Hello,

We sell welding equipment from a catalogue to small fabrication shops. Many of them now weld frames and vessels too heavy to turn by crane. We want a floor-standing welding positioner with a tilting turntable, and expect to sell 120 a year.

It must carry 2,000 kg, with the centre of gravity up to 300 mm above the table face and 200 mm off its centre. Tilt runs from level to 120 degrees at 0.65 rpm. The table turns endlessly both ways, at 0.05 to 0.5 rpm. Any position must hold if the power fails. Work 1,300 mm across must turn freely with the table face vertical.

Fixtures are held by M16 T-bolts in 18 mm slots to DIN 650, at any diameter from 600 to 900 mm. For loading, the level face should be no higher than 1,050 mm. The machine has to pass a 1,400 mm door, take no more than 1,700 mm of floor length and weigh under 1,300 kg. Customers fix it with M16 floor anchors, but it must not tip before they do.

Our control desk stands beside it, on 380 V three-phase, 50 Hz. It has two inverter outputs for motors up to 1.5 kW each, with 150 percent current for starting, switched 170 V DC outputs and a 24 V control circuit. Everything should plug in at the machine, in a way that can't be mixed up. The welding return is 600 A at 50 percent duty and must not harm the machine as the table turns.

These shops are full of spatter and grinding dust.

The works cost, without the desk, should stay below 6,500 euros.

Regards,
Product manager, welding equipment

## Design

**What the load does to each axis**

The payload weighs 19.6 kN. The table face will lie about 140 mm above the tilt axis, so the centre of gravity is √(440² + 200²) = 483 mm from that axis. That makes 9.5 kN m, and I design the tilt for 10 kN m. With the face vertical, the 200 mm offset asks 19.6 × 0.2 = 3.9 kN m of the rotation.

**Two cheeks, not one arm**

A single side arm gives free access. It must stand outside 1,300 mm work, though, so one bearing would take 19.6 × (0.65 + 0.2) = 16.7 kN m of side moment. I hang a cradle between two cheeks instead, on bearings 835 mm apart.

The tilt axis lies 792 mm up, which puts the level face at 932 mm. Work turning with the face vertical first meets the inner top edges of the legs, 657 mm below the axis and 355 mm to the side. That allows about 1,490 mm across.

The cheek fronts are undercut by 30 degrees, so the table lies parallel to them at full tilt. Its rim clears the base's front by 40 mm there, and by 19 mm if it runs on to the end stop.

**Legs that reach past the load**

The payload can stand 483 mm ahead of the axis. The front pads reach 575 mm, so the machine stands without anchors.

With the load 440 mm ahead and 200 mm to one side, one front pad carries about 15 kN. At the leg's root, 804 mm behind, that is 12 kN m. The leg is a box 95 by 120 mm of 10 mm plate, with a section modulus of 124 cm³, so it sees about 96 MPa. S235 yields at 235, but fatigue of the welds there has still to be worked out.

At 120 machines a year, patterns for castings this large would weigh on the cost target. The base is cut plate and sawn flat bar, MAG welded. Each outer plate is cheek and leg in one, so no butt joint crosses it at the leg's root.

**Bearings that forgive the welds**

Boring both cheeks in line after welding needs a large machine and a long set-up. I use sealed, PTFE-lined spherical plain bearings of 50 mm bore in bolted S355 housings. They follow what the welds draw, and each housing slides 2 mm either way on its seat to suit the cradle's width.

If load and tooth force act in line, a trunnion carries about 31 kN, 79.5 mm outside the cradle. Its 70 mm collar then sees 2.5 kN m, or 73 MPa.

**Tilting with two sectors**

A reducer straight on a trunnion would have to give the full 10 kN m. A last stage of 143 to 21 teeth cuts that to 1,470 N m, within reach of a catalogue worm unit rated at about 1,760 N m.

One sector would take the whole 23 kN on its teeth and twist the cradle. Two sectors, driven by pinions on one 45 mm shaft, share it; I estimate 56 percent on the nearer one. Sectors and pinions are 42CrMo4, hobbed at module 6 and to be induction hardened, which the model doesn't note yet. Shims under the shaft's bearings and jack screws behind them set both meshes.

The reducer rides on the shaft. Its torque arm pushes a link that lies along the teeth's line of action, so its push on the middle of the shaft works against the bending from the pinions.

The ratio is 3,064:1. Full speed takes 10,000 N m × 0.068 rad/s = 680 W at the axis, or 1.3 kW at an estimated efficiency of 0.52. A 1.1 kW motor fails, so I take 1.5 kW, run up to 71 Hz. From rest the worms pass only about 0.28. Starting then needs 11.7 N m against the rated 10.2, which the desk's 150 percent covers. The torque limit is set at 12 kN m at the axis to protect the reducer.

Two C45 dogs on the far sector meet a welded block 2 degrees beyond each limit switch. Drive peak and payload together put (12 + 9.5) / 0.36 = 60 kN on 17 by 70 mm of face, about 50 MPa.

**Turning on a slewing ring**

Tilted, the load tips the table with up to 8.2 kN m. A central shaft with bearings 200 mm apart would see 41 kN at each, and still need a gear. A four-point slewing ring, 486 mm across and 56 mm high, should take the moment, subject to its maker's load curve, and brings 67 hardened internal teeth.

An 18-tooth pinion, cut on its own shaft, needs 3,925 × 18/67 = 1,055 N m, or about 1,110 with the ring's friction. The double worm unit gives 1,265. A roller bearing 2 mm below the teeth supports the pinion.

The ratio is 2,792:1. With that friction the table takes about 4,140 N m, so starting needs 4,140 / 2,792 / 0.23 = 6.4 N m. A 0.55 kW motor would need about 170 percent of its rating; the 0.75 kW one needs 126.

Both motors have spring-applied brakes. Without any help from worm friction, the load returns 3.3 N m to the tilt motor and 1.4 N m to the table motor. The brakes hold 16 and 4 N m.

**A table without thick plate**

T-slots in solid plate would need about 39 mm, or 346 kg at 1,200 mm across. I use a 19 mm disc of 169 kg and weld six ribs under the slots. The undercuts are milled into the ribs. A hub and a rolled rim complete the table, which is milled after welding.

**Current and cables**

600 A at half duty is 424 A rms. It leaves the table by a copper ring and two 300 A brushes, held in insulated brass holders, then by two 70 mm² cables. The slewing ring's balls are spared, as long as the welding return itself is not earthed.

These cables and the rotation motor's hang in three loops behind the near sector. They run to a terminal box low at the rear. Motor and switch sockets have 7, 8 and 12 poles, so no plug fits another's place.

**Building and servicing it**

- The base is welded, drilled from jigs and painted.
- The tilt drive is assembled on its shaft and enters from the rear.
- The cradle gets its slewing ring, rotation drive, brush gear and sectors on the bench, and is then craned onto its seats.
- Meshes, switches and covers follow, and the table goes on last.

The rotation drive and the brush gear each come out downward. The tilt motor's brake comes out through a hatch in the far cheek.

**Check against the brief**

- Payload and its offsets: the drives suffice by calculation, but leg welds, gear teeth and slewing ring are still to be worked out, and a load test must confirm the worm efficiencies.
- Tilt: 0 to 120 degrees at 0.65 rpm, met by calculation.
- Rotation: endless, 0.05 to 0.5 rpm by ratio. Lasting work at 0.05 rpm isn't shown: the motor gives up to 4,140 / 2,792 / 0.35 = 4.2 of its 5.1 N m, with its fan at only 140 rpm. Its temperature is to be tested; if it runs too hot, it needs a separately driven fan, which the model lacks.
- Holding without power: met, 16 against 3.3 N m and 4 against 1.4 N m.
- Work at 90 degrees: met, about 1,490 mm.
- Fixtures: met, bolts hold from 540 to about 1,010 mm across.
- Level face: met, 932 mm.
- Door: met, 1,200 mm over the table.
- Floor length: met, 1,501 mm with the table at its furthest forward.
- Mass: met, 1,100 kg estimated.
- Anchors and tipping: met, with 20 mm holes and 92 mm in hand at the front pads.
- Supply and plugs: met, 1.5 and 0.75 kW, all sockets keyed or of another kind.
- Welding return: met on ratings, 600 A against 424 A rms; heating to be tested, and the shops to be asked whether their return is unearthed.
- Works cost: not costed; a priced parts list must be set against the 6,500 euros before release. Cut plate, catalogue worm units and a base that needs no milling serve it.
- Spatter and dust: missed. Bearings are sealed, but the sectors run open in grease. They need cleaning and can trap a hand, so the desk must tilt only while its button is held. That doesn't save a helper's hand, so fixed sheet guards must close off both meshes and the end stop, with brushes that clear the sectors' teeth before they reach the pinions. The dogs also run in past the far cheek's top and front edges with 5 mm to spare, where a fixed guard would be in the table's way, so trip edges there must stop the tilt. The base's front and top need them too, as the table's rim closes to 40 mm from the one and 59 mm from the other. Room for all this beside the cradle, the table and the cable loops has to be worked out. The model below still lacks guards, trip edges and brushes, and without the first two it can't be released.

Two more points stay open. The overhung rotation pinion loads one edge of its teeth. Spread evenly, the rated load puts 870 MPa on flanks good for 1,000, so the edge may take only (1,000 / 870)² = 1.3 times the mean. Its real share must be worked out, and the pinion's teeth relieved to suit and induction hardened, which the model doesn't note either. The cable loops pass the cradle by an estimated 25 mm, to be checked on the first machine.

design.py (build123d, millimetres) builds the pieces and their assembly, and ends with product, the parts list, where each made piece names the folder of its shop programs. Its other words: bodies: what moves as one, the first standing still; joins: how the copies of a body hold; joints: a tree, each at 0 in the pose drawn; couples: gears, screws, belts and cables; followers: pushed along until they touch; cables: drawn only; order: each copy with the way it comes from, and how far; show: about six seconds of the product at work; carries: the load of its use; yearly: how many are made in a year; spec: the ratings, loads, sizes and flows of such a product; drives: what moves each axis; tools: tool points with their payload; unit: two parts of one bought reducer or screw; tolerances: datums, sizes and fits that matter, by piece. Part 1 of 4:

FILE: design.py
"""Two-axis welding positioner, 2 tonnes: a welded base, a cradle tilted by two sectors, and a table on a slewing ring."""

from math import acos, asin, atan2, cos, degrees, pi, radians, sin, sqrt, tan
from types import SimpleNamespace as Sizes

from build123d import *


def polar(radius, angle):
    return Vector(radius * cos(radians(angle)), radius * sin(radians(angle)))


def circle_of(diameter, count, start=0):
    return [polar(diameter / 2, start + 360 * k / count) for k in range(count)]


def involute(angle):
    return tan(angle) - angle


def centres(module, teeth, shift):
    """The centre distance of a pair whose pinion is shifted; teeth is their sum, in which inner teeth count as negative."""
    slope = working = radians(PRESSURE_ANGLE)
    for _ in range(6):
        working -= (involute(working) - involute(slope) - 2 * shift * tan(slope) / teeth) / tan(working) ** 2
    return module * abs(teeth) / 2 * cos(slope) / cos(working)


SIDES = (-1, 1)  # near, far
UP = (Align.CENTER, Align.CENTER, Align.MIN)
DOWN = (Align.CENTER, Align.CENTER, Align.MAX)
PITCH = {3: 0.5, 5: 0.8, 6: 1, 8: 1.25, 10: 1.5, 12: 1.75, 16: 2, 20: 2.5}
CORE = {3: 2.5, 5: 4.2, 6: 5, 8: 6.8, 10: 8.5, 12: 10.2, 16: 14, 20: 17.5}
CLEAR = {3: 3.4, 5: 5.5, 6: 6.6, 8: 9, 10: 11, 12: 13.5, 16: 17.5, 20: 21}
WASHER = {6: (6.4, 12, 1.6), 8: (8.4, 16, 1.6), 16: (17, 30, 3)}
SPRING_WASHER = {12: (12.2, 21.1, 2.5), 16: (16.2, 27.4, 3.5), 20: (20.2, 33.6, 4)}  # DIN 127, pressed flat
SLIP = 0.04  # taken off a shaft or spigot that slides into its bore
LEAD_IN = 1
REAM_STOCK = 0.2
DOWEL_GRIP = 0.03  # a hole that holds its dowel is reamed so much under size

# Axes
AXIS_Z = 792
TILT_POSE, TILT_RANGE = 2.5, 120
TABLE_POSE = -7

# Base; points in the side view are (x, z)
HALF_WIDTH, PLATE = 450, 10
REAR_X, TOP_Z = -830, 832
CHEEK_WIDTH, UNDERCUT, FRONT_OFFSET = 55, 30, 61
LEG_WIDTH, LEG_HEIGHT, TOE_X, NOSE_ANGLE = 95, 120, 513, 45
PAD_LENGTH, PAD_WIDTH, PAD_T, PAD_R = 160, 140, 15, 6
FRONT_PAD_X, MIDDLE_PAD_X = 495, -330
REAR_PAD_X = -805
ANCHOR_D, ANCHOR_OFFSET = 20, 55  # for M16 floor anchors
LEDGE_Z, LEDGE_WIDTH = 352, 40
SEAT_ANGLE, SEAT_LENGTH, SEAT_T = 55, 210, 25
HOOK_T = 8
HOOKS = [Vector(324, 132), Vector(-803, 828)]  # on the legs and on the cheeks
CLIP_HOLES, CLIP_THREAD = [Vector(-593, 263), Vector(-533, 263)], 8
VENT, VENT_D = Vector(-700, 75), 12
CHEEK_HOLE, CHEEK_HOLE_D = Vector(-700, 300), 40  # the switch cables leave the cheek here

CHEEK_Y = HALF_WIDTH - CHEEK_WIDTH
LEG_Y = HALF_WIDTH - LEG_WIDTH
LEG_TOP = PAD_T + LEG_HEIGHT
SHELF_Z = LEG_TOP - PLATE
AXIS = Vector(0, AXIS_Z)
FRONT_OUT, FRONT_UP = polar(1, -UNDERCUT), polar(1, 90 - UNDERCUT)
SEAT_OUT, SEAT_DOWN = polar(1, 90 - SEAT_ANGLE), polar(1, -SEAT_ANGLE)

# Trunnions; they run in spherical plain bearings, which follow what the welds of base and cradle draw
PIVOT = Sizes(bore=50, outside=75, width=35, ring=28, sphere=66, shoulder=56, grip=0.02)  # GE50
COLLAR_D = 70
SPIGOT_D, SHOULDER_LENGTH, STUB_D = 45, 4, 47
HOUSING_WIDTH, HOUSING_R, HOUSING_FILLET, CENTRE_HEIGHT = 65, 47, 15, 58
FOOT_LENGTH, FOOT_T, LIP_D = 194, 14, 55
FOOT_SCREWS = [(x, z) for x in (-78, 78) for z in (-16.5, 16.5)]
FOOT_SET = 2  # each housing slides so far in or out on its seat, to the welded cradle's width
FOOT_DOWEL_D, FOOT_DOWEL_LENGTH, FOOT_DOWEL_PROUD, FOOT_DOWEL_PLAY = 16, 32, 9, 0.1  # takes the load along the seat
PIVOT_SEAT, PIVOT_SEAT_DEPTH = PIVOT.outside - 0.03, (HOUSING_WIDTH + PIVOT.ring) / 2  # M7
RELIEF_D, RELIEF_DEPTH = 66, 53
HOUSING_CAP_T, HOUSING_CAP_GRIP, EDGE_BREAK = 8, 0.07, 0.5
HOUSING_Y = HALF_WIDTH - HOUSING_WIDTH
SEAT_DEPTH = CENTRE_HEIGHT + SEAT_T


def on_line(normal, offset, z):
    """The point at height z of a sloping face that lies offset from the tilt axis."""
    return Vector((offset - normal.Y * (z - AXIS_Z)) / normal.X, z)


ROOT = on_line(FRONT_OUT, FRONT_OFFSET, LEG_TOP)
CREASE = on_line(FRONT_OUT, FRONT_OFFSET, SHELF_Z)
LEDGE = on_line(FRONT_OUT, FRONT_OFFSET, LEDGE_Z)
CREST = on_line(SEAT_OUT, -SEAT_DEPTH, TOP_Z)
TOE = Vector(TOE_X, PAD_T)
NOSE = Vector(TOE_X - LEG_HEIGHT / tan(radians(NOSE_ANGLE)), LEG_TOP)


def chin(inset=0):
    """Where the cheek's front, or a line inset behind it, meets the underside of the seat."""
    start = ROOT - FRONT_OUT * inset
    return start + FRONT_UP * ((-SEAT_DEPTH - (start - AXIS).dot(SEAT_OUT)) / FRONT_UP.dot(SEAT_OUT))


# Cradle; heights count from the tilt axis
CRADLE_Y, SIDE_T, SIDE_X, SIDE_TOP, CRADLE_BOTTOM = 338, 15, 264, 57, -182
DECK_TOP, DECK_T, WALL_T, WALL_INSET = 47, 20, 8, 3
BRACE_T, BRACE_BOTTOM, CROSS_BRACE_X, SIDE_BRACE_X, SIDE_BRACE_Y = 12, -174, -150, 190, 180
CRADLE_COVER_T, COVER_GAP = 2, 2
CROSS_BRACE_SCREWS, SIDE_BRACE_SCREWS = (-120, 10, 140, 270), (200, 290)
DOUBLER_LENGTH, DOUBLER_HEIGHT, DOUBLER_T = 130, 100, 20
INNER_Y = CRADLE_Y - SIDE_T
SPIGOT_LENGTH = SIDE_T + DOUBLER_T
DECK_BOTTOM = DECK_TOP - DECK_T
INNER_X = SIDE_X - WALL_INSET - WALL_T  # 6 clear of the rotation reducer

# Tilt gearing
PRESSURE_ANGLE, HOB_NOSE = 20, 0.25
SECTOR_T = 30
TILT_MODULE, SECTOR_TEETH = 6, 143
TILT_PINION_TEETH, TILT_SHIFT, TILT_FACE = 21, 0.5, 40
BACKLASH = 0.3  # taken off the teeth of each tilt wheel
NOTCH_WIDTH, NOTCH_DEPTH, NOTCH_R = 116, 45, 15
SCREW_PITCH, UPPER_ROW, LOWER_ROW = 82, -18, -164
SECTOR_SCREWS = [Vector(k * SCREW_PITCH, z) for z in (UPPER_ROW, LOWER_ROW) for k in range(-3, 4) if k or z == LOWER_ROW]
SECTOR_DOWELS, SECTOR_DOWEL_D, SECTOR_DOWEL_LENGTH = [Vector(-70, -120), Vector(-215, -60)], 12, 40
SECTOR_DOWEL_PLAY, SECTOR_DOWEL_SLOT = 0.03, 3  # the first dowel stands in a reamed hole, the second in a short slot
MESH_ANGLE = 90 + SEAT_ANGLE  # the pinions lie square behind the seats
SECTOR_R = TILT_MODULE * (SECTOR_TEETH / 2 + 1)
SHAFT = AXIS + polar(centres(TILT_MODULE, SECTOR_TEETH + TILT_PINION_TEETH, TILT_SHIFT), -MESH_ANGLE)
SECTOR_Y = CRADLE_Y + SECTOR_T / 2

# End stops: two dogs on the far sector meet a block of the far cheek, flat on flat; they bear 100 kN, a stalled motor and the payload together
STOP_R, STOP_WIDTH, STOP_LENGTH, STOP_PROUD, STOP_PLAY, OVERTRAVEL = 360, 70, 80, 22, 0.2, 2
DOG = Sizes(radial=70, long=80, thick=22, spigot=40, play=0.2, bore_depth=20, sink=11, tap=17)
DOG_SCREWS = [Vector(a * 22, b * 25) for a in SIDES for b in SIDES]
DOGS = [Rot(0, 0, tilt + s * OVERTRAVEL - MESH_ANGLE) * Pos(STOP_R, s * (STOP_WIDTH + DOG.long) / 2) for s, tilt in zip(SIDES, (0, TILT_RANGE))]
STOP, STOP_HEIGHT = AXIS + polar(STOP_R, -MESH_ANGLE), CHEEK_WIDTH - PLATE + STOP_PROUD

# Bought worm stages, NMRV sizes
WORM_130 = Sizes(centres=130, half=146, high=147.5, low=187.5, width=155, hub=170, bore=45, key=14, key_top=26.3, cover=250, spigot=180, circle=215, screw=12, worm=56, journal=40)
WORM_110 = Sizes(centres=110, half=126, high=127.5, low=167.5, width=144, hub=155, bore=42, key=12, key_top=24.3, cover=200, spigot=130, circle=165, screw=10, worm=48, journal=35)
WORM_63 = Sizes(centres=63, half=72, high=72, low=102, width=103, hub=112, bore=25, key=0, cover=110, spigot=80, screw=0, worm=36, journal=25)
WORM_50 = Sizes(centres=50, half=60, high=60, low=84, width=85, hub=92, bore=25, key=0, cover=100, spigot=70, screw=0, worm=26, journal=20)
SPIGOT_HEIGHT, UNIT_PLAY, UNIT_TAP = 3.5, 0.1, 24
# Bought motors, IEC frames 71 and 90 with B5 flanges
MOTOR_71 = Sizes(flange=160, spigot=110, circle=130, shaft=14, shaft_length=30, core=112, cowl=136, frame=190, length=253, rotor=66, stack=100, box=(46, 78, 78), brake=15, gland_to_flange=True)
MOTOR_90 = Sizes(flange=200, spigot=130, circle=165, shaft=24, shaft_length=50, core=146, cowl=176, frame=225, length=350, rotor=84, stack=125, box=(56, 96, 96), brake=55, gland_to_flange=False)
FLANGE_T, MOTOR_NECK, SHIELD_T, FIN_COUNT = 10, 30, 12, 36
MOTOR_GLAND, MOTOR_GLAND_AT = 20, Vector(-90, -24)  # beside the flange, so that the cable rises into the cradle
RATING_PAD = Sizes(angle=135, from_tail=92, length=68, width=24)
TILT_DRIVE = Sizes(main=WORM_130, first=WORM_63, motor=MOTOR_90, reach=245, flange_at=95, main_ratio=30, first_ratio=15, tapped=1)
TABLE_DRIVE = Sizes(main=WORM_110, first=WORM_50, motor=MOTOR_71, reach=226, flange_at=80, main_ratio=30, first_ratio=25, tapped=-1)

# Cross shaft and its supports
SHAFT_D, TILT_DRIVE_Y, BLOCK_Y = WORM_130.bore, -60, 296
BLOCK = Sizes(height=67, length=245, width=67, foot=30, screws=190, slot=(25, 20), radius=64, ring=44, inner=64, short=22, long=35)  # UCP309
PINION_BORE, PINION_HUB_D, PINION_LENGTH = 44, 70, 68
PINION_GRIP = 0.06  # 0.03 at the least, which holds 1200 N m without play; the nearer pinion passes 820, or 980 at the drive's peak
PINION_KEY, PINION_KEY_LENGTH, PINION_KEY_TOP = 12, 56, 25.3  # puts both pinions in phase, and backs the fit
KEY_HEIGHT, KEY_DEPTH = {14: 9, 12: 8}, {14: 5.5, 12: 5}  # DIN 6885
TILT_DRIVE_KEY, TABLE_DRIVE_KEY = 160, 140
END_PLATE_D, END_PLATE_T, END_GAP, END_TAP = 60, 6, 1, 28
SHAFT_END, SHAFT_TAPER = SECTOR_Y + PINION_LENGTH / 2, 3
CAP_LENGTH, CAP_WIDTH, CAP_T = 275, 70, 20
SHIM_T = 2  # picked from 0.5 to 4; with the jack screws the shims bring each pinion to its depth of mesh, and both to bear together
JACK_T, JACK_HEIGHT, JACK_RISE, JACK_LENGTH = 20, 45, 13, 50  # a screw behind each pillow block sets the mesh and takes its thrust
WEB_T, WEB_TOP, WEB_HEEL_X, STAY_X, STAY_HEIGHT = 12, 140, -620, -430, 265
CAP_Z = SHAFT.Y - BLOCK.height - SHIM_T - CAP_T
SHELF_FRONT = CREASE.X - PLATE
CROSS_BAR_X = (CREASE.X - PLATE / 2, SHAFT.X - 60, REAR_X + PLATE / 2)
COLLAR = Sizes(outside=70, width=18, screw=12)  # DIN 705; one on each side of the reducer's hub

# Torque arm. Its link lies along the teeth's line of action, so that it pushes the middle of the cross shaft the way that the teeth push its ends,
# and the pinions stay square to the sectors under load. The link swings and slides on two bushes, and follows the shaft wherever the shims and jack screws set it.
ARM_T, ARM_LENGTH, ARM_END_D, ARM_SPIGOT_PLAY = 20, 150, 70, 2
TORQUE_LINK = Sizes(length=200, width=60, thick=12, play=0.3)
BUSH_D, BUSH_FLANGE_D, BUSH_LENGTH = 36, 50, 27
ARM_SLEEVE, LUG_SLEEVE = 13, 22  # the arm's bush guides the link; on the lug's it slides 5 each way, for the welded base
LUG_HEEL_X = -480  # over the middle cross bar
ARM_Y = TILT_DRIVE_Y + WORM_130.width / 2
ARM_ANGLE = PRESSURE_ANGLE - MESH_ANGLE
ARM_PIN = SHAFT + polar(ARM_LENGTH, ARM_ANGLE)
LUG_PIN = ARM_PIN + polar(TORQUE_LINK.length, ARM_ANGLE + 90)
LINK_Y = ARM_Y + ARM_T + ARM_SLEEVE / 2
LUG_Y = LINK_Y - LUG_SLEEVE / 2

# Hatch in the far cheek, through which the brake motor's cowl, fan and brake come out
TILT_MOTOR = SHAFT - SEAT_DOWN * TILT_DRIVE.reach - SEAT_OUT * (WORM_130.centres + WORM_63.centres)
HATCH_D, HATCH_SIDE, HATCH_EDGE, HATCH_ROWS = 200, 240, 15, 7
HATCH_SCREWS = [TILT_MOTOR + Vector(a, b) * (HATCH_SIDE / 2 - HATCH_EDGE) for a in SIDES for b in SIDES]

# Slewing ring 062.20.0414, four-point ball type; its inner teeth are hardened, for 25 kN and 1000 MPa on the flanks lasting, and twice that force at a stall
RING = Sizes(outside=486, height=56, depth=44.5, track=414, gap=1.5, ball=20, balls=52, outer_circle=460, inner_circle=375, screws=24, teeth=67, tips=326.5)
RING_Z, RING_SEAT_D = 45, 400
RING_SET = 0.5  # the ring slides so far each way in its seat, to set the backlash before its screws are tightened
NIPPLE_ANGLES, NIPPLE_Z, NIPPLE_BORE, NIPPLE_DEPTH = (-22.5, 157.5), 28, 14, 12
RING_TOP = RING_Z + RING.height
SINK_D, SINK_DEPTH = {10: 18, 12: 20}, 13

# Rotation gearing
TABLE_MODULE, TABLE_PINION_TEETH, TABLE_SHIFT = 5, 18, 0.6  # the shift flattens the flanks: 870 MPa at the rated load, 940 at the drive's peak
TABLE_FACE, TABLE_NECK = 45, 2  # covers the whole of the ring's teeth, close above its bearing
TABLE_BACKLASH = 0.1  # taken off pinion and ring each: 0.04 module in all
TABLE_PINION_X = centres(TABLE_MODULE, TABLE_PINION_TEETH - RING.teeth, TABLE_SHIFT)
ADAPTER_T, ADAPTER_PILOT, PILOT_PLAY, ADAPTER_BORE, ADAPTER_RECESS = 18, 120, 0.1, 90, 5
ROLLER = Sizes(bore=55, outside=100, width=31, grip=0.02)  # BS2-2211, the sealed 22211
ADAPTER_WIDTH, ADAPTER_LENGTH, ADAPTER_R, ADAPTER_SINK = 180, 320, 15, 11
FACING_DEPTH, FACING_MARGIN, FACING_R = 1.5, 5, 25  # the adapter's seat under the deck is cut after welding, parallel to the slewing ring's
ADAPTER_SCREWS = [Vector(a * 55, b * 143) for a in SIDES for b in SIDES]
ROLLER_SEAT, ROLLER_SEAT_DEPTH = ROLLER.outside, ROLLER.width + 1  # H7; the reducer locates the shaft, so the outer ring slides in and stays clear of the floor
SHOULDER_D, SEAT_TAPER, SPACER_BORE = 64, 3, 55.2
ADAPTER_Z = DECK_BOTTOM + FACING_DEPTH - ADAPTER_T
TABLE_DRIVE_Z = ADAPTER_Z - WORM_110.width / 2
TEETH_Z = RING_TOP - TABLE_FACE
ROLLER_TOP = TEETH_Z - TABLE_NECK
ROLLER_Z = ROLLER_TOP - ROLLER.width
SPACER_Z = TABLE_DRIVE_Z + WORM_110.hub / 2
SPACER_LENGTH = ROLLER_Z - SPACER_Z
TABLE_SHAFT_Z = (TABLE_DRIVE_Z - WORM_110.hub / 2 + END_GAP, SPACER_Z + END_GAP, ROLLER_TOP, TEETH_Z)
TABLE_MOTOR = Vector(TABLE_PINION_X - WORM_110.centres - WORM_50.centres, TABLE_DRIVE.reach)

# Table
TABLE_D, DISC_T, DISC_CHAMFER = 1200, 19, 1.5
RIM_D, RIM_T, RIB_HEIGHT, RIB_WIDTH, RIB_COUNT = 1178, 15, 20, 40, 6
HUB_D, HUB_T = 494, 25
HUB_BORE, HUB_RELIEF_D, HUB_RELIEF = 310, 350, 3  # the relief passes over the pinion
HEAD_GROOVE, HEAD_GROOVE_DEPTH = 24, 8  # passes over those heads
GEAR_NIPPLE = polar(TABLE_MODULE * RING.teeth / 2, 37.5)  # sunk in the face, over a gap of the ring's teeth; the pinion spreads its grease
HUB_VENTS, HUB_VENT_D = circle_of(460, 6, 30), 6.6  # let the air out between hub and disc in welding
SLOT_WIDTH, UNDERCUT_WIDTH, UNDERCUT_DEPTH = 18, 31, 12  # T-slots DIN 650 (undercut 30 to 32), for M16 bolts
SLOT_FROM, SLOT_TO = 270, 542
WINDOW_LENGTH, WINDOW_WIDTH, WINDOW_R, CHANNEL_RUN_ON = 42, 34, 6, 3  # a DIN 787 or DIN 508 head, 28 square, drops in at the outer end
CENTRING_D, CENTRING_DEPTH, GROOVE_PITCH, GROOVE_COUNT, GROOVE_DEPTH = 80, 6, 75, 7, 1
DISC_Z = RING_TOP + RIB_HEIGHT
TABLE_TOP = DISC_Z + DISC_T
RIB_LENGTH = round(sqrt((RIM_D / 2 - RIM_T) ** 2 - (RIB_WIDTH / 2) ** 2) - HUB_D / 2 - 0.5)
TABLE_SCREWS = circle_of(RING.inner_circle, RING.screws)

# Welding return; the brush gear comes out downward, as one
COPPER_T, EARTH_D, EARTH_BORE = 5, 290, 150
EARTH_SCREWS = circle_of(270, 6)
BRUSH_X, BRUSH_SPAN = -87, 100
BRUSHES = [Vector(BRUSH_X, s * BRUSH_SPAN / 2) for s in SIDES]
BRUSH_D, BRUSH_LENGTH, BRUSH_PLAY = 40, 45, 0.2
HOLDER_D, HOLDER_HEIGHT, HOLDER_FLOOR, HOLDER_HOLE = 49, 79, 8, 60
NECK_D, NECK_PLAY = 28, 0.3
INSULATOR_X, INSULATOR_WIDTH, INSULATOR_LENGTH, INSULATOR_T, INSULATOR_R = -96, 84, 200, 10, 8
INSULATOR_SCREWS = [Vector(INSULATOR_X + a * 32, b * 87) for a in SIDES for b in SIDES]
SPRING_D, SPRING_WIRE, SPRING_COILS, SPRING_FREE = 30, 2.5, 8, 54  # presses with 43 N; with the table off, the brush stays 17 deep in its holder
TERMINAL_D, TERMINAL_HEAD, TERMINAL_LENGTH, TERMINAL_KEY = 22, 8, 45, 6
LINK_WIDTH = 36
LUG = Sizes(thick=4.5, width=24, palm=22, barrel=17, drop=9, reach=47)  # 70 mm2, M12
BRUSH_Z = DISC_Z - COPPER_T - BRUSH_LENGTH
SPRING_Z = DECK_BOTTOM + HOLDER_FLOOR
SPRING_FITTED = BRUSH_Z - SPRING_Z
NECK_LENGTH = INSULATOR_T + NECK_PLAY
LINK_Z = DECK_BOTTOM - NECK_LENGTH - COPPER_T
RETURN_Z = LINK_Z - LUG.drop

# Limit switches on the far cheek; their slotted brackets set the ends of the tilt
CAM_LOW, CAM_LIFT, CAM_T, CAM_RAMP, CAM_FILLET, CAM_BORE = 42, 3, 10, 8, 5.5, 12
CAM_SCREWS = circle_of(34, 2)
SWITCH_ANGLES = (MESH_ANGLE + 20, MESH_ANGLE - 20)  # level, fully tilted
SWITCH = Sizes(roller=12, stem=10, start=27, length=49, width=40, thick=16, holes=64, spacing=25, trip=1.8, travel=4.8)
SWITCH_R = CAM_LOW + SWITCH.roller / 2
BRACKET_FROM, BRACKET_LENGTH, BRACKET_WIDTH, BRACKET_T, BRACKET_SET = 54, 47, 62, 10, 4
SWITCH_HOLES = [Vector(SWITCH.holes, s * SWITCH.spacing / 2) for s in SIDES]
BRACKET_SLOTS = [Vector(87, s * 15) for s in SIDES]
SWITCH_Y = HALF_WIDTH + BRACKET_T + SWITCH.thick / 2
CAM_GAP = SWITCH_Y - CAM_T / 2 - HALF_WIDTH
BRACKET_SCREWS = [AXIS + polar(SWITCH_R + p.X, -a) + polar(p.Y, 90 - a) for a in SWITCH_ANGLES for p in BRACKET_SLOTS]
SWITCH_GLAND_R = 260
SWITCH_GLANDS = [AXIS + polar(SWITCH_GLAND_R, -a) for a in SWITCH_ANGLES]
RAMP_TOP = polar(CAM_LOW + CAM_LIFT, 0)
RAMP_OUT = (polar(CAM_LOW, CAM_RAMP) - RAMP_TOP).rotate(Axis.Z, -90).normalized()
RAMP_LEAN, RAMP_REACH = degrees(atan2(RAMP_OUT.Y, RAMP_OUT.X)), RAMP_TOP.dot(RAMP_OUT) + SWITCH.roller / 2
TRIP_ANGLE = RAMP_LEAN - degrees(acos(RAMP_REACH / (SWITCH_R + SWITCH.trip)))  # from the top of a ramp to where the switch opens
POSE_LIFT = RAMP_REACH / cos(radians(RAMP_LEAN - TRIP_ANGLE - TILT_POSE)) - SWITCH_R

# Covers, terminal box and sockets
COVER_T, COVER_FRONT, COVER_FLANGE, COVER_BEND_R = 2, -480, 30, 2
TOP_SCREWS, REAR_SCREWS, PANEL_SCREWS = (-790, -655, -520), (280, 535, 790), (-250, 0, 250)
PANEL_T, PANEL_HEIGHT, PANEL_LAP = 10, 140, 30
LOUVRE_LENGTH, LOUVRE_WIDTH, LOUVRE_PITCH, LOUVRE_ROWS, LOUVRE_Z = 140, 8, 20, 10, 600
SOCKET_Z, TILT_SOCKET_Y, RETURN_SOCKET_Y, TABLE_SOCKET_Y, SWITCH_SOCKET_Y, EARTH_STUD_Y = 190, 0, -190, -260, 240, -90
SOCKET_YS = (TILT_SOCKET_Y, TABLE_SOCKET_Y, SWITCH_SOCKET_Y)
SOCKET_POLES = {"Tilt motor socket": 7, "Table motor socket": 8, "Switch socket": 12}  # no plug fits another's socket
SOCKET = Sizes(flange=38, thick=3, screws=30, front=28, out=18, back=26, inward=18)
GLAND = {16: Sizes(flats=19, cable=7, thread=10, high=26), 20: Sizes(flats=24, cable=13, thread=10, high=26), 25: Sizes(flats=30, cable=15, thread=10, high=30)}
GLAND_PITCH, LOCK_NUT_T, NUT_HOLE = 1.5, 6, 32.5  # the welding socket stands in a plain hole, with a lock nut
BOX_X, BOX_YS, BOX_END_T, BOX_SCREW_X = -720, (-300, 300), 12, (-800, -740)  # the terminal box stands on the shelf, over the backs of all sockets
RETURN_YS = [RETURN_SOCKET_Y - s * 22 for s in SIDES]
BOX_GLANDS = {25: RETURN_YS, 20: [TILT_SOCKET_Y, TABLE_SOCKET_Y], 16: [SWITCH_SOCKET_Y + 16, SWITCH_SOCKET_Y - 16]}
BOX_FRONT = BOX_X + PLATE
REAR_COVER_Z = LEG_TOP + PANEL_HEIGHT - PANEL_LAP
PANEL_SCREW_Z = REAR_COVER_Z + PANEL_LAP / 2
PAYLOAD = 2000

# Cable loops. Three hang side by side in the empty bay behind the near sector, from an outlet inside the cradle to a hanger on the near cheek.
# Each is 610 long between its glands, of which the stop beyond full tilt takes 580. The glands lean so that a loop only opens and closes as the cradle tilts:
# all the way it keeps a radius of 6 diameters, and stays 45 clear of the cross shaft and 25 of the cradle.
LANES = {25: RETURN_YS, 20: [TABLE_SOCKET_Y]}
LOOP_LEAVES, LOOP_RISES, LOOP_HEADINGS = Vector(-140, -205), Vector(-395, 625), (-114, 127)  # under the cradle, and before the hanger, with the table level
OUTLET, OUTLET_ANGLE, OUTLET_Y, OUTLET_WIDTH = Vector(-186, -49), 50, -215, 140  # from the tilt axis to the glands' seat; they point forward and down
HANGER, HANGER_ANGLE, HANGER_HEIGHT = Vector(-532, 760), 25, 70
BAY_Y, BAY_TOP, BAY_FRONT = OUTLET_Y + OUTLET_WIDTH / 2, -50, SIDE_BRACE_X - BRACE_T  # cross brace and cover are cut away round the loops
BRACE_HOLES, BRACE_HOLE_D = [*[Vector(p.Y, RETURN_Z) for p in BRUSHES], Vector(TABLE_MOTOR.Y + MOTOR_GLAND_AT.X, -108)], 28


# Shared features

def tapped_hole(d, depth):
    """A blind thread with its deeper core hole, at each of the current locations."""
    Hole(d / 2, depth)
    Hole(CORE[d] / 2, depth + 2 * PITCH[d])


def rims(shape, radius, z):
    """The circular edges of that radius at that height."""
    return [e for e in shape.edges().filter_by(GeomType.CIRCLE) if abs(e.radius - radius) < 0.01 and abs(e.arc_center.Z - z) < 0.01]


def turned(*points):
    """A half section of (radius, z) corners, to be revolved about Z."""
    with BuildSketch(Plane.XZ) as section:
        Polygon(*points, align=None)
    return section.sketch


def flank(module, teeth, inner, outer, width):
    """Points of the involute on one side of a gap that is centred on +X; width is taken on the pitch circle, and is negative for inner teeth."""
    pitch, slope = module * teeth / 2, radians(PRESSURE_ANGLE)
    half = lambda r: abs(width) / 2 / pitch + (1 if width > 0 else -1) * (involute(acos(pitch * cos(slope) / r)) - involute(slope))
    return [polar(r, degrees(half(r))) for r in [inner + (outer - inner) * (k / 5) ** 1.5 for k in range(6)]]


def tooth_gap(*curves):
    """A gap between a run of curves and their mirror image."""
    with BuildSketch() as gap:
        with BuildLine():
            for s in SIDES:
                for points in curves:
                    Spline([(p.X, s * p.Y) for p in points])
            for p in (curves[0][0], curves[-1][-1]):
                ThreePointArc((p.X, -p.Y), (p.length, 0), p)
        make_face()
    return gap.sketch


def hobbed_gap(module, teeth, backlash, shift=0):
    """The root is the curve that the hob's rounded tip leaves."""
    pitch, width, nose, lean = module * teeth / 2, pi * module / 2 + backlash, HOB_NOSE * module, tan(radians(PRESSURE_ANGLE))
    depth = (1.25 - shift) * module - nose
    land = width / 2 - 1.25 * module * lean - nose * tan(radians(45 - PRESSURE_ANGLE / 2))
    root = []
    for angle in (0, 20, 40, 55, 64, 90 - PRESSURE_ANGLE):
        roll = depth * tan(radians(angle))
        root.append((Vector(pitch - depth, roll) + polar(nose, 180 - angle)).rotate(Axis.Z, degrees((land - roll) / pitch)))
    return tooth_gap(root, [root[-1], *flank(module, teeth, root[-1].length, pitch + (1.1 + shift) * module, width - 2 * shift * module * lean)[1:]])


def key_slot(width, length, shaft_d, z):
    """The outline of a keyseat in a shaft along Z, lying on its floor."""
    with BuildSketch(Plane((shaft_d / 2 - KEY_DEPTH[width], 0, z), (0, 0, 1), (1, 0, 0))) as slot:
        SlotOverall(length, width)
    return slot.sketch


# Base

STRIPS = {  # outer length, width, and how far the saw leans in at the start and at the end
    "cheek rear": (TOP_Z - PLATE - LEG_TOP, CHEEK_WIDTH - PLATE, 0, 0),
    "cheek top": (CREST.X - REAR_X, CHEEK_WIDTH - PLATE, 0, SEAT_ANGLE - 90),
    "cheek front": ((chin() - LEDGE).length, CHEEK_WIDTH - PLATE, UNDERCUT - SEAT_ANGLE, 0),
    "leg top": (NOSE.X - REAR_X, LEG_WIDTH - 2 * PLATE, 0, NOSE_ANGLE / 2),
    "leg nose": ((TOE - NOSE).length, LEG_WIDTH - 2 * PLATE, NOSE_ANGLE / 2, NOSE_ANGLE),
    "leg sole": (TOE_X - PLATE / sin(radians(NOSE_ANGLE)) - REAR_X, LEG_WIDTH - 2 * PLATE, NOSE_ANGLE, 0),
    "leg end": (LEG_HEIGHT - 2 * PLATE, LEG_WIDTH - 2 * PLATE, 0, 0),
    "cable outlet": ((INNER_X + CROSS_BRACE_X - BRACE_T / 2) / sin(radians(OUTLET_ANGLE)), OUTLET_WIDTH, OUTLET_ANGLE - 90, 90 - OUTLET_ANGLE),
}
TOP_STRIP_HOLES = [(x - REAR_X, 0, 0) for x in TOP_SCREWS]
REAR_STRIP_HOLES = [(z - LEG_TOP, 0, 0) for z in REAR_SCREWS]
COVER_SCREW_Y = CHEEK_Y + (CHEEK_WIDTH - PLATE) / 2


def strip(name, holes=()):
    """Flat bar with sawn ends, as closes a cheek or a leg; its outer face lies at y = 0."""
    length, width, start, end = STRIPS[name]
    with BuildPart() as bar:
        with BuildSketch():
            Polygon((0, 0), (PLATE * tan(radians(start)), -PLATE), (length - PLATE * tan(radians(end)), -PLATE), (length, 0), align=None)
        extrude(amount=width / 2, both=True)
        for hole in holes:
            with Locations(Plane(hole, z_dir=(0, 1, 0))):
                Hole(6 / 2)
    return bar.part


def make_cheek_rear_strip():
    return strip("cheek rear", REAR_STRIP_HOLES)


def make_cheek_top_strip():
    return strip("cheek top", TOP_STRIP_HOLES)


def make_cheek_front_strip():
    return strip("cheek front")


def make_leg_top_strip():
    return strip("leg top")


def make_leg_nose():
    return strip("leg nose")


def make_leg_sole():
    return strip("leg sole")


def make_leg_end():
    return strip("leg end")


def side_outline():
    with BuildSketch() as outline:
        Polygon((REAR_X, PAD_T), TOE, NOSE, ROOT, chin(), CREST, (REAR_X, TOP_Z), align=None)
    return outline.sketch


def make_near_side_plate():
    with BuildPart() as plate:
        extrude(side_outline(), PLATE)
        with Locations(*CLIP_HOLES):
            Hole(CLIP_THREAD / 2)
    return plate.part


def make_far_side_plate():
    with BuildPart() as plate:
        extrude(side_outline(), PLATE)
        with Locations(TILT_MOTOR):
            Hole(HATCH_D / 2)
        with Locations(*BRACKET_SCREWS, *HATCH_SCREWS):
            Hole(6 / 2)
        with Locations(*SWITCH_GLANDS):
            Hole(16 / 2)
    return plate.part


def cheek_outline():
    with BuildSketch() as outline:
        Polygon((REAR_X + PLATE, LEG_TOP), on_line(FRONT_OUT, FRONT_OFFSET - PLATE, LEG_TOP), chin(PLATE), on_line(SEAT_OUT, -SEAT_DEPTH, TOP_Z - PLATE), (REAR_X + PLATE, TOP_Z - PLATE), align=None)
    return outline.sketch


def make_near_cheek_plate():
    with BuildPart() as plate:
        extrude(cheek_outline(), PLATE)
    return plate.part


def make_far_cheek_plate():
    with BuildPart() as plate:
        extrude(cheek_outline(), PLATE)
        with Locations(TILT_MOTOR):
            Hole(HATCH_D / 2)
        with Locations(CHEEK_HOLE):
            Hole(CHEEK_HOLE_D / 2)
        with BuildSketch(), Locations(STOP):
            Rectangle(STOP_LENGTH + STOP_PLAY, STOP_WIDTH + STOP_PLAY, rotation=-MESH_ANGLE)
        extrude(amount=PLATE, mode=Mode.SUBTRACT)
    return plate.part


def make_hatch_cover():
    """The motor's fan draws through its slots."""
    with BuildPart() as cover:
        with BuildSketch():
            with Locations(TILT_MOTOR):
                RectangleRounded(HATCH_SIDE, HATCH_SIDE, 10)
            with Locations(*HATCH_SCREWS):
                Circle(8 / 2, mode=Mode.SUBTRACT)
            with Locations(TILT_MOTOR), GridLocations(0, LOUVRE_PITCH, 1, HATCH_ROWS):
                SlotOverall(LOUVRE_LENGTH, LOUVRE_WIDTH, mode=Mode.SUBTRACT)
        extrude(amount=COVER_T)
    return cover.part


def make_leg_plate():
    with BuildPart() as plate:
        with BuildSketch():
            Polygon((REAR_X, PAD_T), TOE, NOSE, (REAR_X, LEG_TOP), align=None)
            with Locations(VENT):
                Circle(VENT_D / 2, mode=Mode.SUBTRACT)
        extrude(amount=PLATE)
    return plate.part


def make_front_plate():
    """Runs out to the side plates above the legs, and down between them to the cross bar."""
    with BuildPart() as plate:
        with BuildSketch():
            Rectangle(2 * (HALF_WIDTH - PLATE), (LEDGE - ROOT).length, align=(Align.CENTER, Align.MIN))
            Rectangle(2 * LEG_Y, (ROOT - CREASE).length, align=(Align.CENTER, Align.MAX))
        extrude(amount=PLATE)
    return plate.part


def make_ledge():
    with BuildPart() as bar:
        Box(2 * CHEEK_Y, PLATE, LEDGE_WIDTH)
    return bar.part


def make_cross_bar():
    with BuildPart() as bar:
        Box(2 * LEG_Y, PLATE, SHELF_Z - PAD_T)
    return bar.part


def make_drive_shelf():
    with BuildPart() as plate:
        with BuildSketch():
            with Locations((REAR_X, 0)):
                Rectangle(SHELF_FRONT - REAR_X, 2 * LEG_Y, align=(Align.MIN, Align.CENTER))
        extrude(amount=PLATE)
    return plate.part


def pad_outline():
    with BuildSketch() as outline:
        RectangleRounded(PAD_LENGTH, PAD_WIDTH, PAD_R)
    return outline.sketch


def make_anchor_pad():
    with BuildPart() as pad:
        extrude(pad_outline(), PAD_T)
        with Locations((ANCHOR_OFFSET, 0)):
            Hole(ANCHOR_D / 2)
    return pad.part


def make_middle_pad():
    with BuildPart() as pad:
        extrude(pad_outline(), PAD_T)
    return pad.part


def make_lifting_hook():
    reach, shoulder, nib, height, throat, throat_at = 45, 27, 49, 85, 11, Vector(21, -43)
    with BuildPart() as hook:
        with BuildSketch():
            with BuildLine():
                inner, outer = throat_at - Vector(throat, 0), throat_at + Vector(throat, 0)
                Polyline(inner, (5, -height), (0, -height), (0, 0), (reach - 9, 0), (reach, -shoulder), (reach - 3, -nib), (outer.X, -nib), outer)
                ThreePointArc(outer, throat_at + Vector(0, throat), inner)
            make_face()
        extrude(amount=HOOK_T)
    return hook.part


def make_housing_seat():
    """Its top lies at z = 0."""
    with BuildPart() as seat:
        Box(SEAT_LENGTH, HOUSING_WIDTH, SEAT_T, align=DOWN)
        with Locations(*FOOT_SCREWS):
            Hole(16 / 2)
        Hole((FOOT_DOWEL_D - DOWEL_GRIP) / 2)
    return seat.part


def make_pedestal_web():
    under_ledge = LEDGE - FRONT_OUT * PLATE - FRONT_UP * PLATE
    behind_ledge = under_ledge - FRONT_OUT * LEDGE_WIDTH
    with BuildPart() as web:
        with BuildSketch():
            Polygon((WEB_HEEL_X, LEG_TOP), on_line(FRONT_OUT, FRONT_OFFSET - PLATE, LEG_TOP), under_ledge, behind_ledge, (SHAFT.X + WEB_TOP / 2, CAP_Z), (SHAFT.X - WEB_TOP / 2, CAP_Z), align=None)
        extrude(amount=WEB_T)
    return web.part


def make_pedestal_stay():
    with BuildPart() as stay:
        with BuildSketch():
            Rectangle(CHEEK_Y - BLOCK_Y - WEB_T / 2, STAY_HEIGHT, align=(Align.MIN, Align.MIN))
        extrude(amount=PLATE)
    return stay.part


def make_pedestal_cap():
    with BuildPart() as cap:
        Box(CAP_LENGTH, CAP_WIDTH, CAP_T, align=DOWN)
        with GridLocations(BLOCK.screws, 0, 2, 1):
            Hole(16 / 2)
    return cap.part


def make_block_shim():
    """Its slots are open, so it is changed with the bolts only slackened."""
    with BuildPart() as shim:
        with BuildSketch():
            RectangleRounded(BLOCK.length, BLOCK.width, 6)
            with Locations((0, BLOCK.width / 2)), GridLocations(BLOCK.screws, 0, 2, 1):
                SlotCenterToCenter(BLOCK.width, CLEAR[16], rotation=90, mode=Mode.SUBTRACT)
        extrude(amount=SHIM_T)
    return shim.part


def make_jack_lug():
    """The screw runs along Z."""
    with BuildPart() as lug:
        with Locations((-CAP_T - JACK_RISE, 0)):
            Box(JACK_HEIGHT, CAP_WIDTH, JACK_T, align=(Align.MIN, Align.CENTER, Align.MIN))
        Hole(12 / 2)
    return lug.part


def make_torque_lug():
    """A gusset between shelf and front plate."""
    corner = LUG_PIN + (FRONT_UP - FRONT_OUT) * ARM_END_D / 2
    top = corner + FRONT_OUT * (FRONT_OFFSET - PLATE - (corner - AXIS).dot(FRONT_OUT))
    with BuildPart() as lug:
        with BuildSketch() as outline:
            Polygon((LUG_HEEL_X, LEG_TOP), on_line(FRONT_OUT, FRONT_OFFSET - PLATE, LEG_TOP), top, corner, align=None)
            fillet(outline.vertices().sort_by_distance(corner)[0], ARM_END_D / 2)
        extrude(amount=ARM_T)
        with Locations(LUG_PIN):
            Hole(20 / 2)
    return lug.part


def make_stop_block():
    """Stands on the far side plate, and is welded again where it passes through the cheek plate."""
    with BuildPart() as block:
        Box(STOP_LENGTH, STOP_WIDTH, STOP_HEIGHT, align=UP)
    return block.part


def make_cable_hanger():
    """Stands out from the near cheek, above the way by which the tilt drive comes out."""
    with BuildPart() as hanger:
        with BuildSketch() as outline:
            with Locations((-CHEEK_Y, 0)):
                Rectangle(CHEEK_Y + BAY_Y, HANGER_HEIGHT, align=(Align.MIN, Align.CENTER))
            fillet(outline.vertices().group_by(Axis.X)[-1], 15)
        extrude(amount=PLATE)
        for d, ys in LANES.items():
            with Locations(*[(y, 0) for y in ys]):
                Hole(d / 2)
    return hanger.part


SOCKET_SCREWS = [Vector(y + a * SOCKET.screws / 2, SOCKET_Z + b * SOCKET.screws / 2) for y in SOCKET_YS for a in SIDES for b in SIDES]
PANEL_TAPS = {3: SOCKET_SCREWS, 6: [Vector(y, PANEL_SCREW_Z) for y in PANEL_SCREWS], 8: [Vector(EARTH_STUD_Y, SOCKET_Z)]}


def make_socket_panel():
    with BuildPart() as panel:
        with BuildSketch():
            with Locations((0, LEG_TOP)):
                Rectangle(2 * CHEEK_Y, PANEL_HEIGHT, align=(Align.CENTER, Align.MIN))
            with Locations(*[(y, SOCKET_Z) for y in SOCKET_YS]):
                Circle((SOCKET.back + 0.5) / 2, mode=Mode.SUBTRACT)
            with Locations((RETURN_SOCKET_Y, SOCKET_Z)):
                Circle(NUT_HOLE / 2, mode=Mode.SUBTRACT)
        extrude(amount=PANEL_T)
        for d, places in PANEL_TAPS.items():
            with Locations(*places):
                Hole(d / 2)
    return panel.part


BOX_WIDTH, BOX_TAP = BOX_YS[1] - BOX_YS[0], 13
BOX_END_YS = (BOX_YS[0] + BOX_END_T / 2, BOX_YS[1] - BOX_END_T / 2)
BOX_LID_SCREWS = [Vector(x, y) for y in BOX_END_YS for x in BOX_SCREW_X]


def make_terminal_box_front():
    """Each cable is gripped by a gland, in line with its socket."""
    with BuildPart() as plate:
        with BuildSketch():
            with Locations((BOX_YS[0], LEG_TOP)):
                Rectangle(BOX_WIDTH, PANEL_HEIGHT, align=(Align.MIN, Align.MIN))
        extrude(amount=PLATE)
        for d, ys in BOX_GLANDS.items():
            with Locations(*[(y, SOCKET_Z) for y in ys]):
                Hole(d / 2)
    return plate.part


def make_terminal_box_end():
    """Its top edge lies at y = 0, and is tapped for the lid."""
    with BuildPart() as plate:
        with BuildSketch():
            with Locations((BOX_X, 0)):
                Rectangle(BOX_X - REAR_X - PANEL_T, PANEL_HEIGHT, align=(Align.MAX, Align.MAX))
        extrude(amount=BOX_END_T)
        with Locations(*[Plane((x, 0, BOX_END_T / 2), z_dir=(0, 1, 0)) for x in BOX_SCREW_X]):
            tapped_hole(6, BOX_TAP)
    return plate.part


def make_terminal_box_lid():
    """Lies on the box and on the socket panel, and stands a little over front and ends."""
    over = 3
    with BuildPart() as lid:
        with BuildSketch():
            with Locations((REAR_X + 1, BOX_YS[0] - over)):
                RectangleRounded(BOX_FRONT + over - REAR_X - 1, BOX_WIDTH + 2 * over, over, align=(Align.MIN, Align.MIN))
            with Locations(*BOX_LID_SCREWS):
                Circle(8 / 2, mode=Mode.SUBTRACT)
        extrude(amount=COVER_T)
    return lid.part


REAR_COVER_SCREWS = [Vector(s * COVER_SCREW_Y, z) for s in SIDES for z in REAR_SCREWS] + PANEL_TAPS[6]
TOP_COVER_SCREWS = [Vector(x, s * COVER_SCREW_Y) for s in SIDES for x in TOP_SCREWS]
COVER_Y = COVER_SCREW_Y + 12


def make_rear_cover():
    with BuildPart() as cover:
        with BuildSketch():
            with Locations((0, (REAR_COVER_Z + TOP_Z) / 2)):
                RectangleRounded(2 * COVER_Y, TOP_Z - REAR_COVER_Z, 3)
            with Locations(*REAR_COVER_SCREWS):
                Circle(8 / 2, mode=Mode.SUBTRACT)
            with Locations((0, LOUVRE_Z)), GridLocations(LOUVRE_LENGTH + 40, LOUVRE_PITCH, 3, LOUVRE_ROWS):
                SlotOverall(LOUVRE_LENGTH, LOUVRE_WIDTH, mode=Mode.SUBTRACT)
        extrude(amount=COVER_T)
    return cover.part


FLANGE_Y = CHEEK_Y - 5
COVER_SHOULDER = COVER_FRONT - 12


def make_top_cover():
    """Lies on both cheeks; its front edge is folded down between them."""
    bend_x = COVER_FRONT - COVER_T - COVER_BEND_R
    with BuildPart() as cover:
        with BuildSketch(Plane.XZ):
            with Locations((bend_x, -COVER_BEND_R)):
                Circle(COVER_BEND_R + COVER_T)
                Circle(COVER_BEND_R, mode=Mode.SUBTRACT)
                Rectangle(COVER_FLANGE, COVER_FLANGE, align=(Align.MIN, Align.MIN), mode=Mode.INTERSECT)
            with Locations((COVER_FRONT, -COVER_BEND_R)):
                Rectangle(COVER_T, COVER_FLANGE - COVER_BEND_R - COVER_T, align=(Align.MAX, Align.MAX))
            with Locations((COVER_SHOULDER, 0)):
                Rectangle(bend_x - COVER_SHOULDER, COVER_T, align=(Align.MIN, Align.MIN))
        extrude(amount=FLANGE_Y, both=True)
        with BuildSketch():
            with Locations((REAR_X, 0)):
                Rectangle(COVER_SHOULDER - REAR_X, 2 * COVER_Y, align=(Align.MIN, Align.CENTER))
            with Locations(*TOP_COVER_SCREWS):
                Circle(8 / 2, mode=Mode.SUBTRACT)
        extrude(amount=COVER_T)
    return cover.part


# Trunnion bearings

FOOT_SLOT = (CLEAR[16] + 2 * FOOT_SET, CLEAR[16])
DOWEL_SLOT, DOWEL_SLOT_DEPTH = (FOOT_DOWEL_D + 3 * FOOT_SET, FOOT_DOWEL_D + FOOT_DOWEL_PLAY), FOOT_DOWEL_PROUD + 1


def make_trunnion_housing():
    """The bore runs along Z from the inner face; the foot lies toward -Y."""
    with BuildPart() as housing:
        with BuildSketch() as outline:
            Circle(HOUSING_R)
            with Locations((0, -CENTRE_HEIGHT)):
                Rectangle(FOOT_LENGTH, FOOT_T, align=(Align.CENTER, Align.MIN))
                Rectangle(HOUSING_R, CENTRE_HEIGHT, align=(Align.CENTER, Align.MIN))
            neck_y = FOOT_T - CENTRE_HEIGHT + HOUSING_FILLET
            neck = Vector(sqrt((HOUSING_R + HOUSING_FILLET) ** 2 - neck_y**2), neck_y)
            Polygon((0, 0), (-neck.X, neck.Y), (-neck.X, -CENTRE_HEIGHT), (neck.X, -CENTRE_HEIGHT), neck, align=None)
            with Locations(neck, (-neck.X, neck.Y)):
                Circle(HOUSING_FILLET, mode=Mode.SUBTRACT)
        extrude(amount=HOUSING_WIDTH)
        Hole(LIP_D / 2)
        Hole(RELIEF_D / 2, RELIEF_DEPTH)
        Hole(PIVOT_SEAT / 2, PIVOT_SEAT_DEPTH)
        chamfer(rims(housing, PIVOT_SEAT / 2, 0), LEAD_IN)
        chamfer(rims(housing, LIP_D / 2, HOUSING_WIDTH), EDGE_BREAK)
        sole = Plane((0, -CENTRE_HEIGHT, HOUSING_WIDTH / 2), (1, 0, 0), (0, -1, 0))
        with BuildSketch(sole):
            with Locations(*FOOT_SCREWS):
                SlotOverall(*FOOT_SLOT, rotation=90)
        extrude(amount=-FOOT_T - 1, mode=Mode.SUBTRACT)
        with BuildSketch(sole):
            SlotOverall(*DOWEL_SLOT, rotation=90)
        extrude(amount=-DOWEL_SLOT_DEPTH, mode=Mode.SUBTRACT)
        mouth = housing.faces().filter_by(Axis.Y).sort_by(Axis.Y)[0].inner_wires().sort_by_distance(sole.origin)[0]
        chamfer(mouth.edges(), LEAD_IN)
    return housing.part


def make_housing_cap():
    """Closes the near housing and is pressed in flush; its centre hole is tapped for a puller."""
    r = (LIP_D + HOUSING_CAP_GRIP) / 2
    with BuildPart() as cap:
        Cylinder(r, HOUSING_CAP_T, align=DOWN)
        chamfer(rims(cap, r, -HOUSING_CAP_T), LEAD_IN)
        Hole(5 / 2)
    return cap.part


PIVOT_Y = HOUSING_Y + HOUSING_WIDTH / 2
JOURNAL_D = PIVOT.bore + PIVOT.grip  # m6
JOURNAL_FROM = PIVOT_Y - PIVOT.width / 2 - CRADLE_Y
JOURNAL_TO = JOURNAL_FROM + PIVOT.width + 2 * LEAD_IN
COLLAR_LENGTH = JOURNAL_FROM - SHOULDER_LENGTH
FAR_TRUNNION_END = HALF_WIDTH + CAM_GAP - CRADLE_Y
CAM_TAP = 13

def trunnion():
    """z = 0 lies on the cradle's side. The collar runs on into the housing, and keeps spatter from the bearing."""
    journal, spigot = JOURNAL_D / 2, (SPIGOT_D - SLIP) / 2
    with BuildPart() as pin:
        Cylinder(spigot, SPIGOT_LENGTH, align=DOWN)
        Cylinder(COLLAR_D / 2, COLLAR_LENGTH, align=UP)
        Cylinder(PIVOT.shoulder / 2, JOURNAL_FROM, align=UP)
        Cylinder(journal, JOURNAL_TO, align=UP)
        chamfer(rims(pin, journal, JOURNAL_TO) + rims(pin, spigot, -SPIGOT_LENGTH), LEAD_IN)
    return pin.part


def make_near_trunnion():
    return trunnion()


def make_far_trunnion():
    """A stub passes through the housing, and carries the limit cam."""
    with BuildPart() as pin:
        add(trunnion())
        with Locations((0, 0, JOURNAL_FROM)):
            Cylinder(STUB_D / 2, FAR_TRUNNION_END - JOURNAL_FROM, align=UP)
        with Locations(*[p + Vector(0, 0, FAR_TRUNNION_END) for p in CAM_SCREWS]):
            tapped_hole(6, CAM_TAP)
    return pin.part


def make_limit_cam():
    """One ramp opens a switch when the table is level, the other at full tilt."""
    first, last = -SWITCH_ANGLES[0] - TRIP_ANGLE, TILT_RANGE - SWITCH_ANGLES[1] + TRIP_ANGLE
    with BuildPart() as cam:
        with BuildSketch() as outline:
            with BuildLine():
                high = CenterArc((0, 0), CAM_LOW + CAM_LIFT, last, 360 + first - last)
                low = CenterArc((0, 0), CAM_LOW, first + CAM_RAMP, last - first - 2 * CAM_RAMP)
                Line(high @ 1, low @ 0)
                Line(low @ 1, high @ 0)
            make_face()
            fillet(outline.vertices().sort_by_distance((0, 0))[:2], CAM_FILLET)
            Circle(CAM_BORE / 2, mode=Mode.SUBTRACT)
        extrude(amount=CAM_T)
        with Locations(*CAM_SCREWS):
            Hole(CLEAR[6] / 2)
    return cam.part


def make_switch_bracket():
    """Its origin lies under the switch's roller."""
    with BuildPart() as bracket:
        with BuildSketch():
            with Locations((BRACKET_FROM, 0)):
                RectangleRounded(BRACKET_LENGTH, BRACKET_WIDTH, 4, align=(Align.MIN, Align.CENTER))
            with Locations(*BRACKET_SLOTS):
                SlotCenterToCenter(2 * BRACKET_SET, 7.5, rotation=90, mode=Mode.SUBTRACT)
        extrude(amount=BRACKET_T)
        with Locations(*SWITCH_HOLES):
            Hole(5 / 2)
    return bracket.part


# Cradle

RING_SCREWS = circle_of(RING.outer_circle, RING.screws)
DRIVE_SCREWS = circle_of(WORM_110.circle, 8, 22.5)
RING_REGISTER = RING.outside + 2 * RING_SET
FACING_WIDTH, FACING_LENGTH = ADAPTER_WIDTH + 2 * FACING_MARGIN, ADAPTER_LENGTH + 2 * FACING_MARGIN


def make_cradle_deck():
    """Its top lies at z = 0."""
    with BuildPart() as deck:
        Box(2 * SIDE_X, 2 * INNER_Y, DECK_T, align=DOWN)
        with BuildSketch():
            Circle(RING_REGISTER / 2)
            Circle(RING_SEAT_D / 2, mode=Mode.SUBTRACT)
        extrude(amount=RING_Z - DECK_TOP, mode=Mode.SUBTRACT)
        with BuildSketch(Plane.XY.offset(-DECK_T)), Locations((TABLE_PINION_X, 0)):
            RectangleRounded(FACING_WIDTH, FACING_LENGTH, FACING_R)
        extrude(amount=FACING_DEPTH, mode=Mode.SUBTRACT)
        with Locations(*RING_SCREWS):
            Hole(12 / 2)
        with Locations((TABLE_PINION_X, 0)):
            Hole(ADAPTER_PILOT / 2)
            with Locations(*ADAPTER_SCREWS):
                Hole(12 / 2)
        with Locations(*BRUSHES):
            Hole(HOLDER_HOLE / 2)
        with Locations(*INSULATOR_SCREWS):
            Hole(8 / 2)
    return deck.part


def make_cradle_side():
    with BuildPart() as side:
        with BuildSketch():
            with Locations((0, SIDE_TOP)):
                Rectangle(2 * SIDE_X, SIDE_TOP - CRADLE_BOTTOM, align=(Align.CENTER, Align.MAX))
        extrude(amount=SIDE_T)
        Hole(SPIGOT_D / 2)
        with Locations(*SECTOR_SCREWS):
            Hole(12 / 2)
        with Locations(*SECTOR_DOWELS):
            Hole((SECTOR_DOWEL_D - DOWEL_GRIP) / 2)
    return side.part


def make_trunnion_doubler():
    with BuildPart() as doubler:
        with Locations((0, DECK_BOTTOM)):
            Box(DOUBLER_LENGTH, DOUBLER_HEIGHT, DOUBLER_T, align=(Align.CENTER, Align.MAX, Align.MIN))
        Hole(SPIGOT_D / 2)
    return doubler.part


def make_cradle_wall():
    with BuildPart() as wall:
        with BuildSketch():
            Rectangle(2 * INNER_Y, DECK_BOTTOM - CRADLE_BOTTOM, align=(Align.CENTER, Align.MIN))
        extrude(amount=WALL_T)
    return wall.part


BRACE_TAP = 14


def brace(start, screws):
    """Stands under the deck, from start to the cradle's side; the cover is screwed to its lower edge."""
    with BuildPart() as plate:
        with BuildSketch():
            with Locations((start, 0)):
                Rectangle(INNER_Y - start, DECK_BOTTOM - BRACE_BOTTOM, align=(Align.MIN, Align.MIN))
        extrude(amount=BRACE_T)
        with Locations(*[Plane((x, 0, BRACE_T / 2), z_dir=(0, -1, 0)) for x in screws]):
            tapped_hole(6, BRACE_TAP)
    return plate.part


def make_cross_brace():
    """The brushes' and the motor's cables pass through it to the rear, and out again under its near end."""
    with BuildPart() as plate:
        add(brace(-INNER_Y, CROSS_BRACE_SCREWS))
        with BuildSketch():
            with Locations((BAY_Y, BAY_TOP - BRACE_BOTTOM)):
                RectangleRounded(INNER_Y, -BRACE_BOTTOM, 15, align=(Align.MAX, Align.MAX))
            with Locations(*[p - Vector(0, BRACE_BOTTOM) for p in BRACE_HOLES]):
                Circle(BRACE_HOLE_D / 2)
        extrude(amount=BRACE_T, mode=Mode.SUBTRACT)
    return plate.part


def make_side_brace():
    return brace(SIDE_BRACE_Y, SIDE_BRACE_SCREWS)


OUTLET_FROM = (CROSS_BRACE_X - BRACE_T / 2 - OUTLET.X) / sin(radians(OUTLET_ANGLE))
OUTLET_HOLES = {d: [(OUTLET_FROM, 0, OUTLET_Y - y) for y in ys] for d, ys in LANES.items()}


def make_cable_outlet():
    """Slopes from the cross brace down to the rear wall, and is tapped for the glands."""
    with BuildPart() as bar:
        add(strip("cable outlet"))
        for d, holes in OUTLET_HOLES.items():
            with Locations(*[Plane(hole, z_dir=(0, 1, 0)) for hole in holes]):
                Hole(d / 2)
    return bar.part


CRADLE_COVER_SCREWS = [Vector(CROSS_BRACE_X, y) for y in CROSS_BRACE_SCREWS] + [Vector(SIDE_BRACE_X, s * y) for s in SIDES for y in SIDE_BRACE_SCREWS]


def make_cradle_cover():
    """Its window passes over the motor and the terminal box, and its near rear corner is open for the cable loops."""
    box_out, box_wide, _ = MOTOR_71.box
    with BuildPart() as cover:
        with BuildSketch():
            RectangleRounded(2 * (INNER_X - COVER_GAP), 2 * (INNER_Y - COVER_GAP), 10)
            with Locations(TABLE_MOTOR):
                Circle(MOTOR_71.cowl / 2 + 10, mode=Mode.SUBTRACT)
                RectangleRounded(box_wide + 8, MOTOR_71.core / 2 + box_out + 4, 5, align=(Align.CENTER, Align.MAX), mode=Mode.SUBTRACT)
            with Locations((BAY_FRONT, BAY_Y)):
                RectangleRounded(2 * INNER_X, INNER_Y, 10, align=(Align.MAX, Align.MAX), mode=Mode.SUBTRACT)
            with Locations(*CRADLE_COVER_SCREWS):
                Circle(8 / 2, mode=Mode.SUBTRACT)
        extrude(amount=CRADLE_COVER_T)
    return cover.part


# Tilt gearing

def sector_outline(radius):
    with BuildSketch() as outline:
        Circle(radius)
        Rectangle(2 * radius, radius, align=(Align.CENTER, Align.MAX), mode=Mode.INTERSECT)
        RectangleRounded(NOTCH_WIDTH, 2 * NOTCH_DEPTH, NOTCH_R, mode=Mode.SUBTRACT)
    return outline.sketch


def sector_dowel_slot():
    """Points at the first dowel."""
    width, run = SECTOR_DOWEL_D + SECTOR_DOWEL_PLAY, SECTOR_DOWELS[1] - SECTOR_DOWELS[0]
    with BuildSketch() as slot:
        with Locations(SECTOR_DOWELS[1]):
            SlotCenterToCenter(SECTOR_DOWEL_SLOT, width, rotation=degrees(atan2(run.Y, run.X)))
    return slot.sketch


def make_sector_gear():
    """Two dowels centre it on the trunnion; rim and teeth are cut from the same two holes."""
    with BuildPart() as sector:
        with BuildSketch():
            add(sector_outline(SECTOR_R))
            with Locations(*[Rot(0, 0, -360 * k / SECTOR_TEETH) for k in range(SECTOR_TEETH // 2 + 1)]):
                add(hobbed_gap(TILT_MODULE, SECTOR_TEETH, BACKLASH), mode=Mode.SUBTRACT)
            add(sector_dowel_slot(), mode=Mode.SUBTRACT)
        extrude(amount=SECTOR_T)
        with Locations(*SECTOR_SCREWS):
            Hole(CLEAR[12] / 2)
        with Locations(SECTOR_DOWELS[0]):
            Hole((SECTOR_DOWEL_D + SECTOR_DOWEL_PLAY) / 2)
        with Locations(*DOGS):
            Hole(DOG.spigot / 2, DOG.bore_depth)
            with Locations(*DOG_SCREWS):
                tapped_hole(10, DOG.tap)
    return sector.part


DOG_SPIGOT_D, DOG_SPIGOT_LENGTH = DOG.spigot - DOG.play, DOG.bore_depth - 1


def make_stop_dog():
    """Its spigot takes the blow into the sector, and its screws keep it from tipping."""
    with BuildPart() as dog:
        Box(DOG.radial, DOG.long, DOG.thick, align=UP)
        Cylinder(DOG_SPIGOT_D / 2, DOG_SPIGOT_LENGTH, align=DOWN)
        chamfer(rims(dog, DOG_SPIGOT_D / 2, -DOG_SPIGOT_LENGTH), LEAD_IN)
        with Locations(*[p + Vector(0, 0, DOG.thick) for p in DOG_SCREWS]):
            CounterBoreHole(CLEAR[10] / 2, SINK_D[10] / 2, DOG.sink)
    return dog.part


def toothed(module, teeth, backlash, shift):
    """A pinion's outline, with a tooth on +X."""
    with BuildSketch() as outline:
        Circle(module * (teeth / 2 + 1 + shift))
        with PolarLocations(0, teeth, 180 / teeth):
            add(hobbed_gap(module, teeth, backlash, shift), mode=Mode.SUBTRACT)
    return outline.sketch


def make_tilt_pinion():
    """A short hub on each side lengthens the fit, and lets a puller behind the teeth."""
    with BuildPart() as wheel:
        extrude(toothed(TILT_MODULE, TILT_PINION_TEETH, BACKLASH, TILT_SHIFT), TILT_FACE / 2, both=True)
        Cylinder(PINION_HUB_D / 2, PINION_LENGTH)
        Hole(PINION_BORE / 2)
        chamfer([edge for s in SIDES for edge in rims(wheel, PINION_BORE / 2, s * PINION_LENGTH / 2)], LEAD_IN)
        Box(PINION_KEY_TOP, PINION_KEY, PINION_LENGTH, align=(Align.MIN, Align.CENTER, Align.CENTER), mode=Mode.SUBTRACT)
    return wheel.part


SHAFT_R, PINION_SEAT_R, PINION_SEAT_FROM = (SHAFT_D - SLIP) / 2, (PINION_BORE + PINION_GRIP) / 2, SHAFT_END - PINION_LENGTH
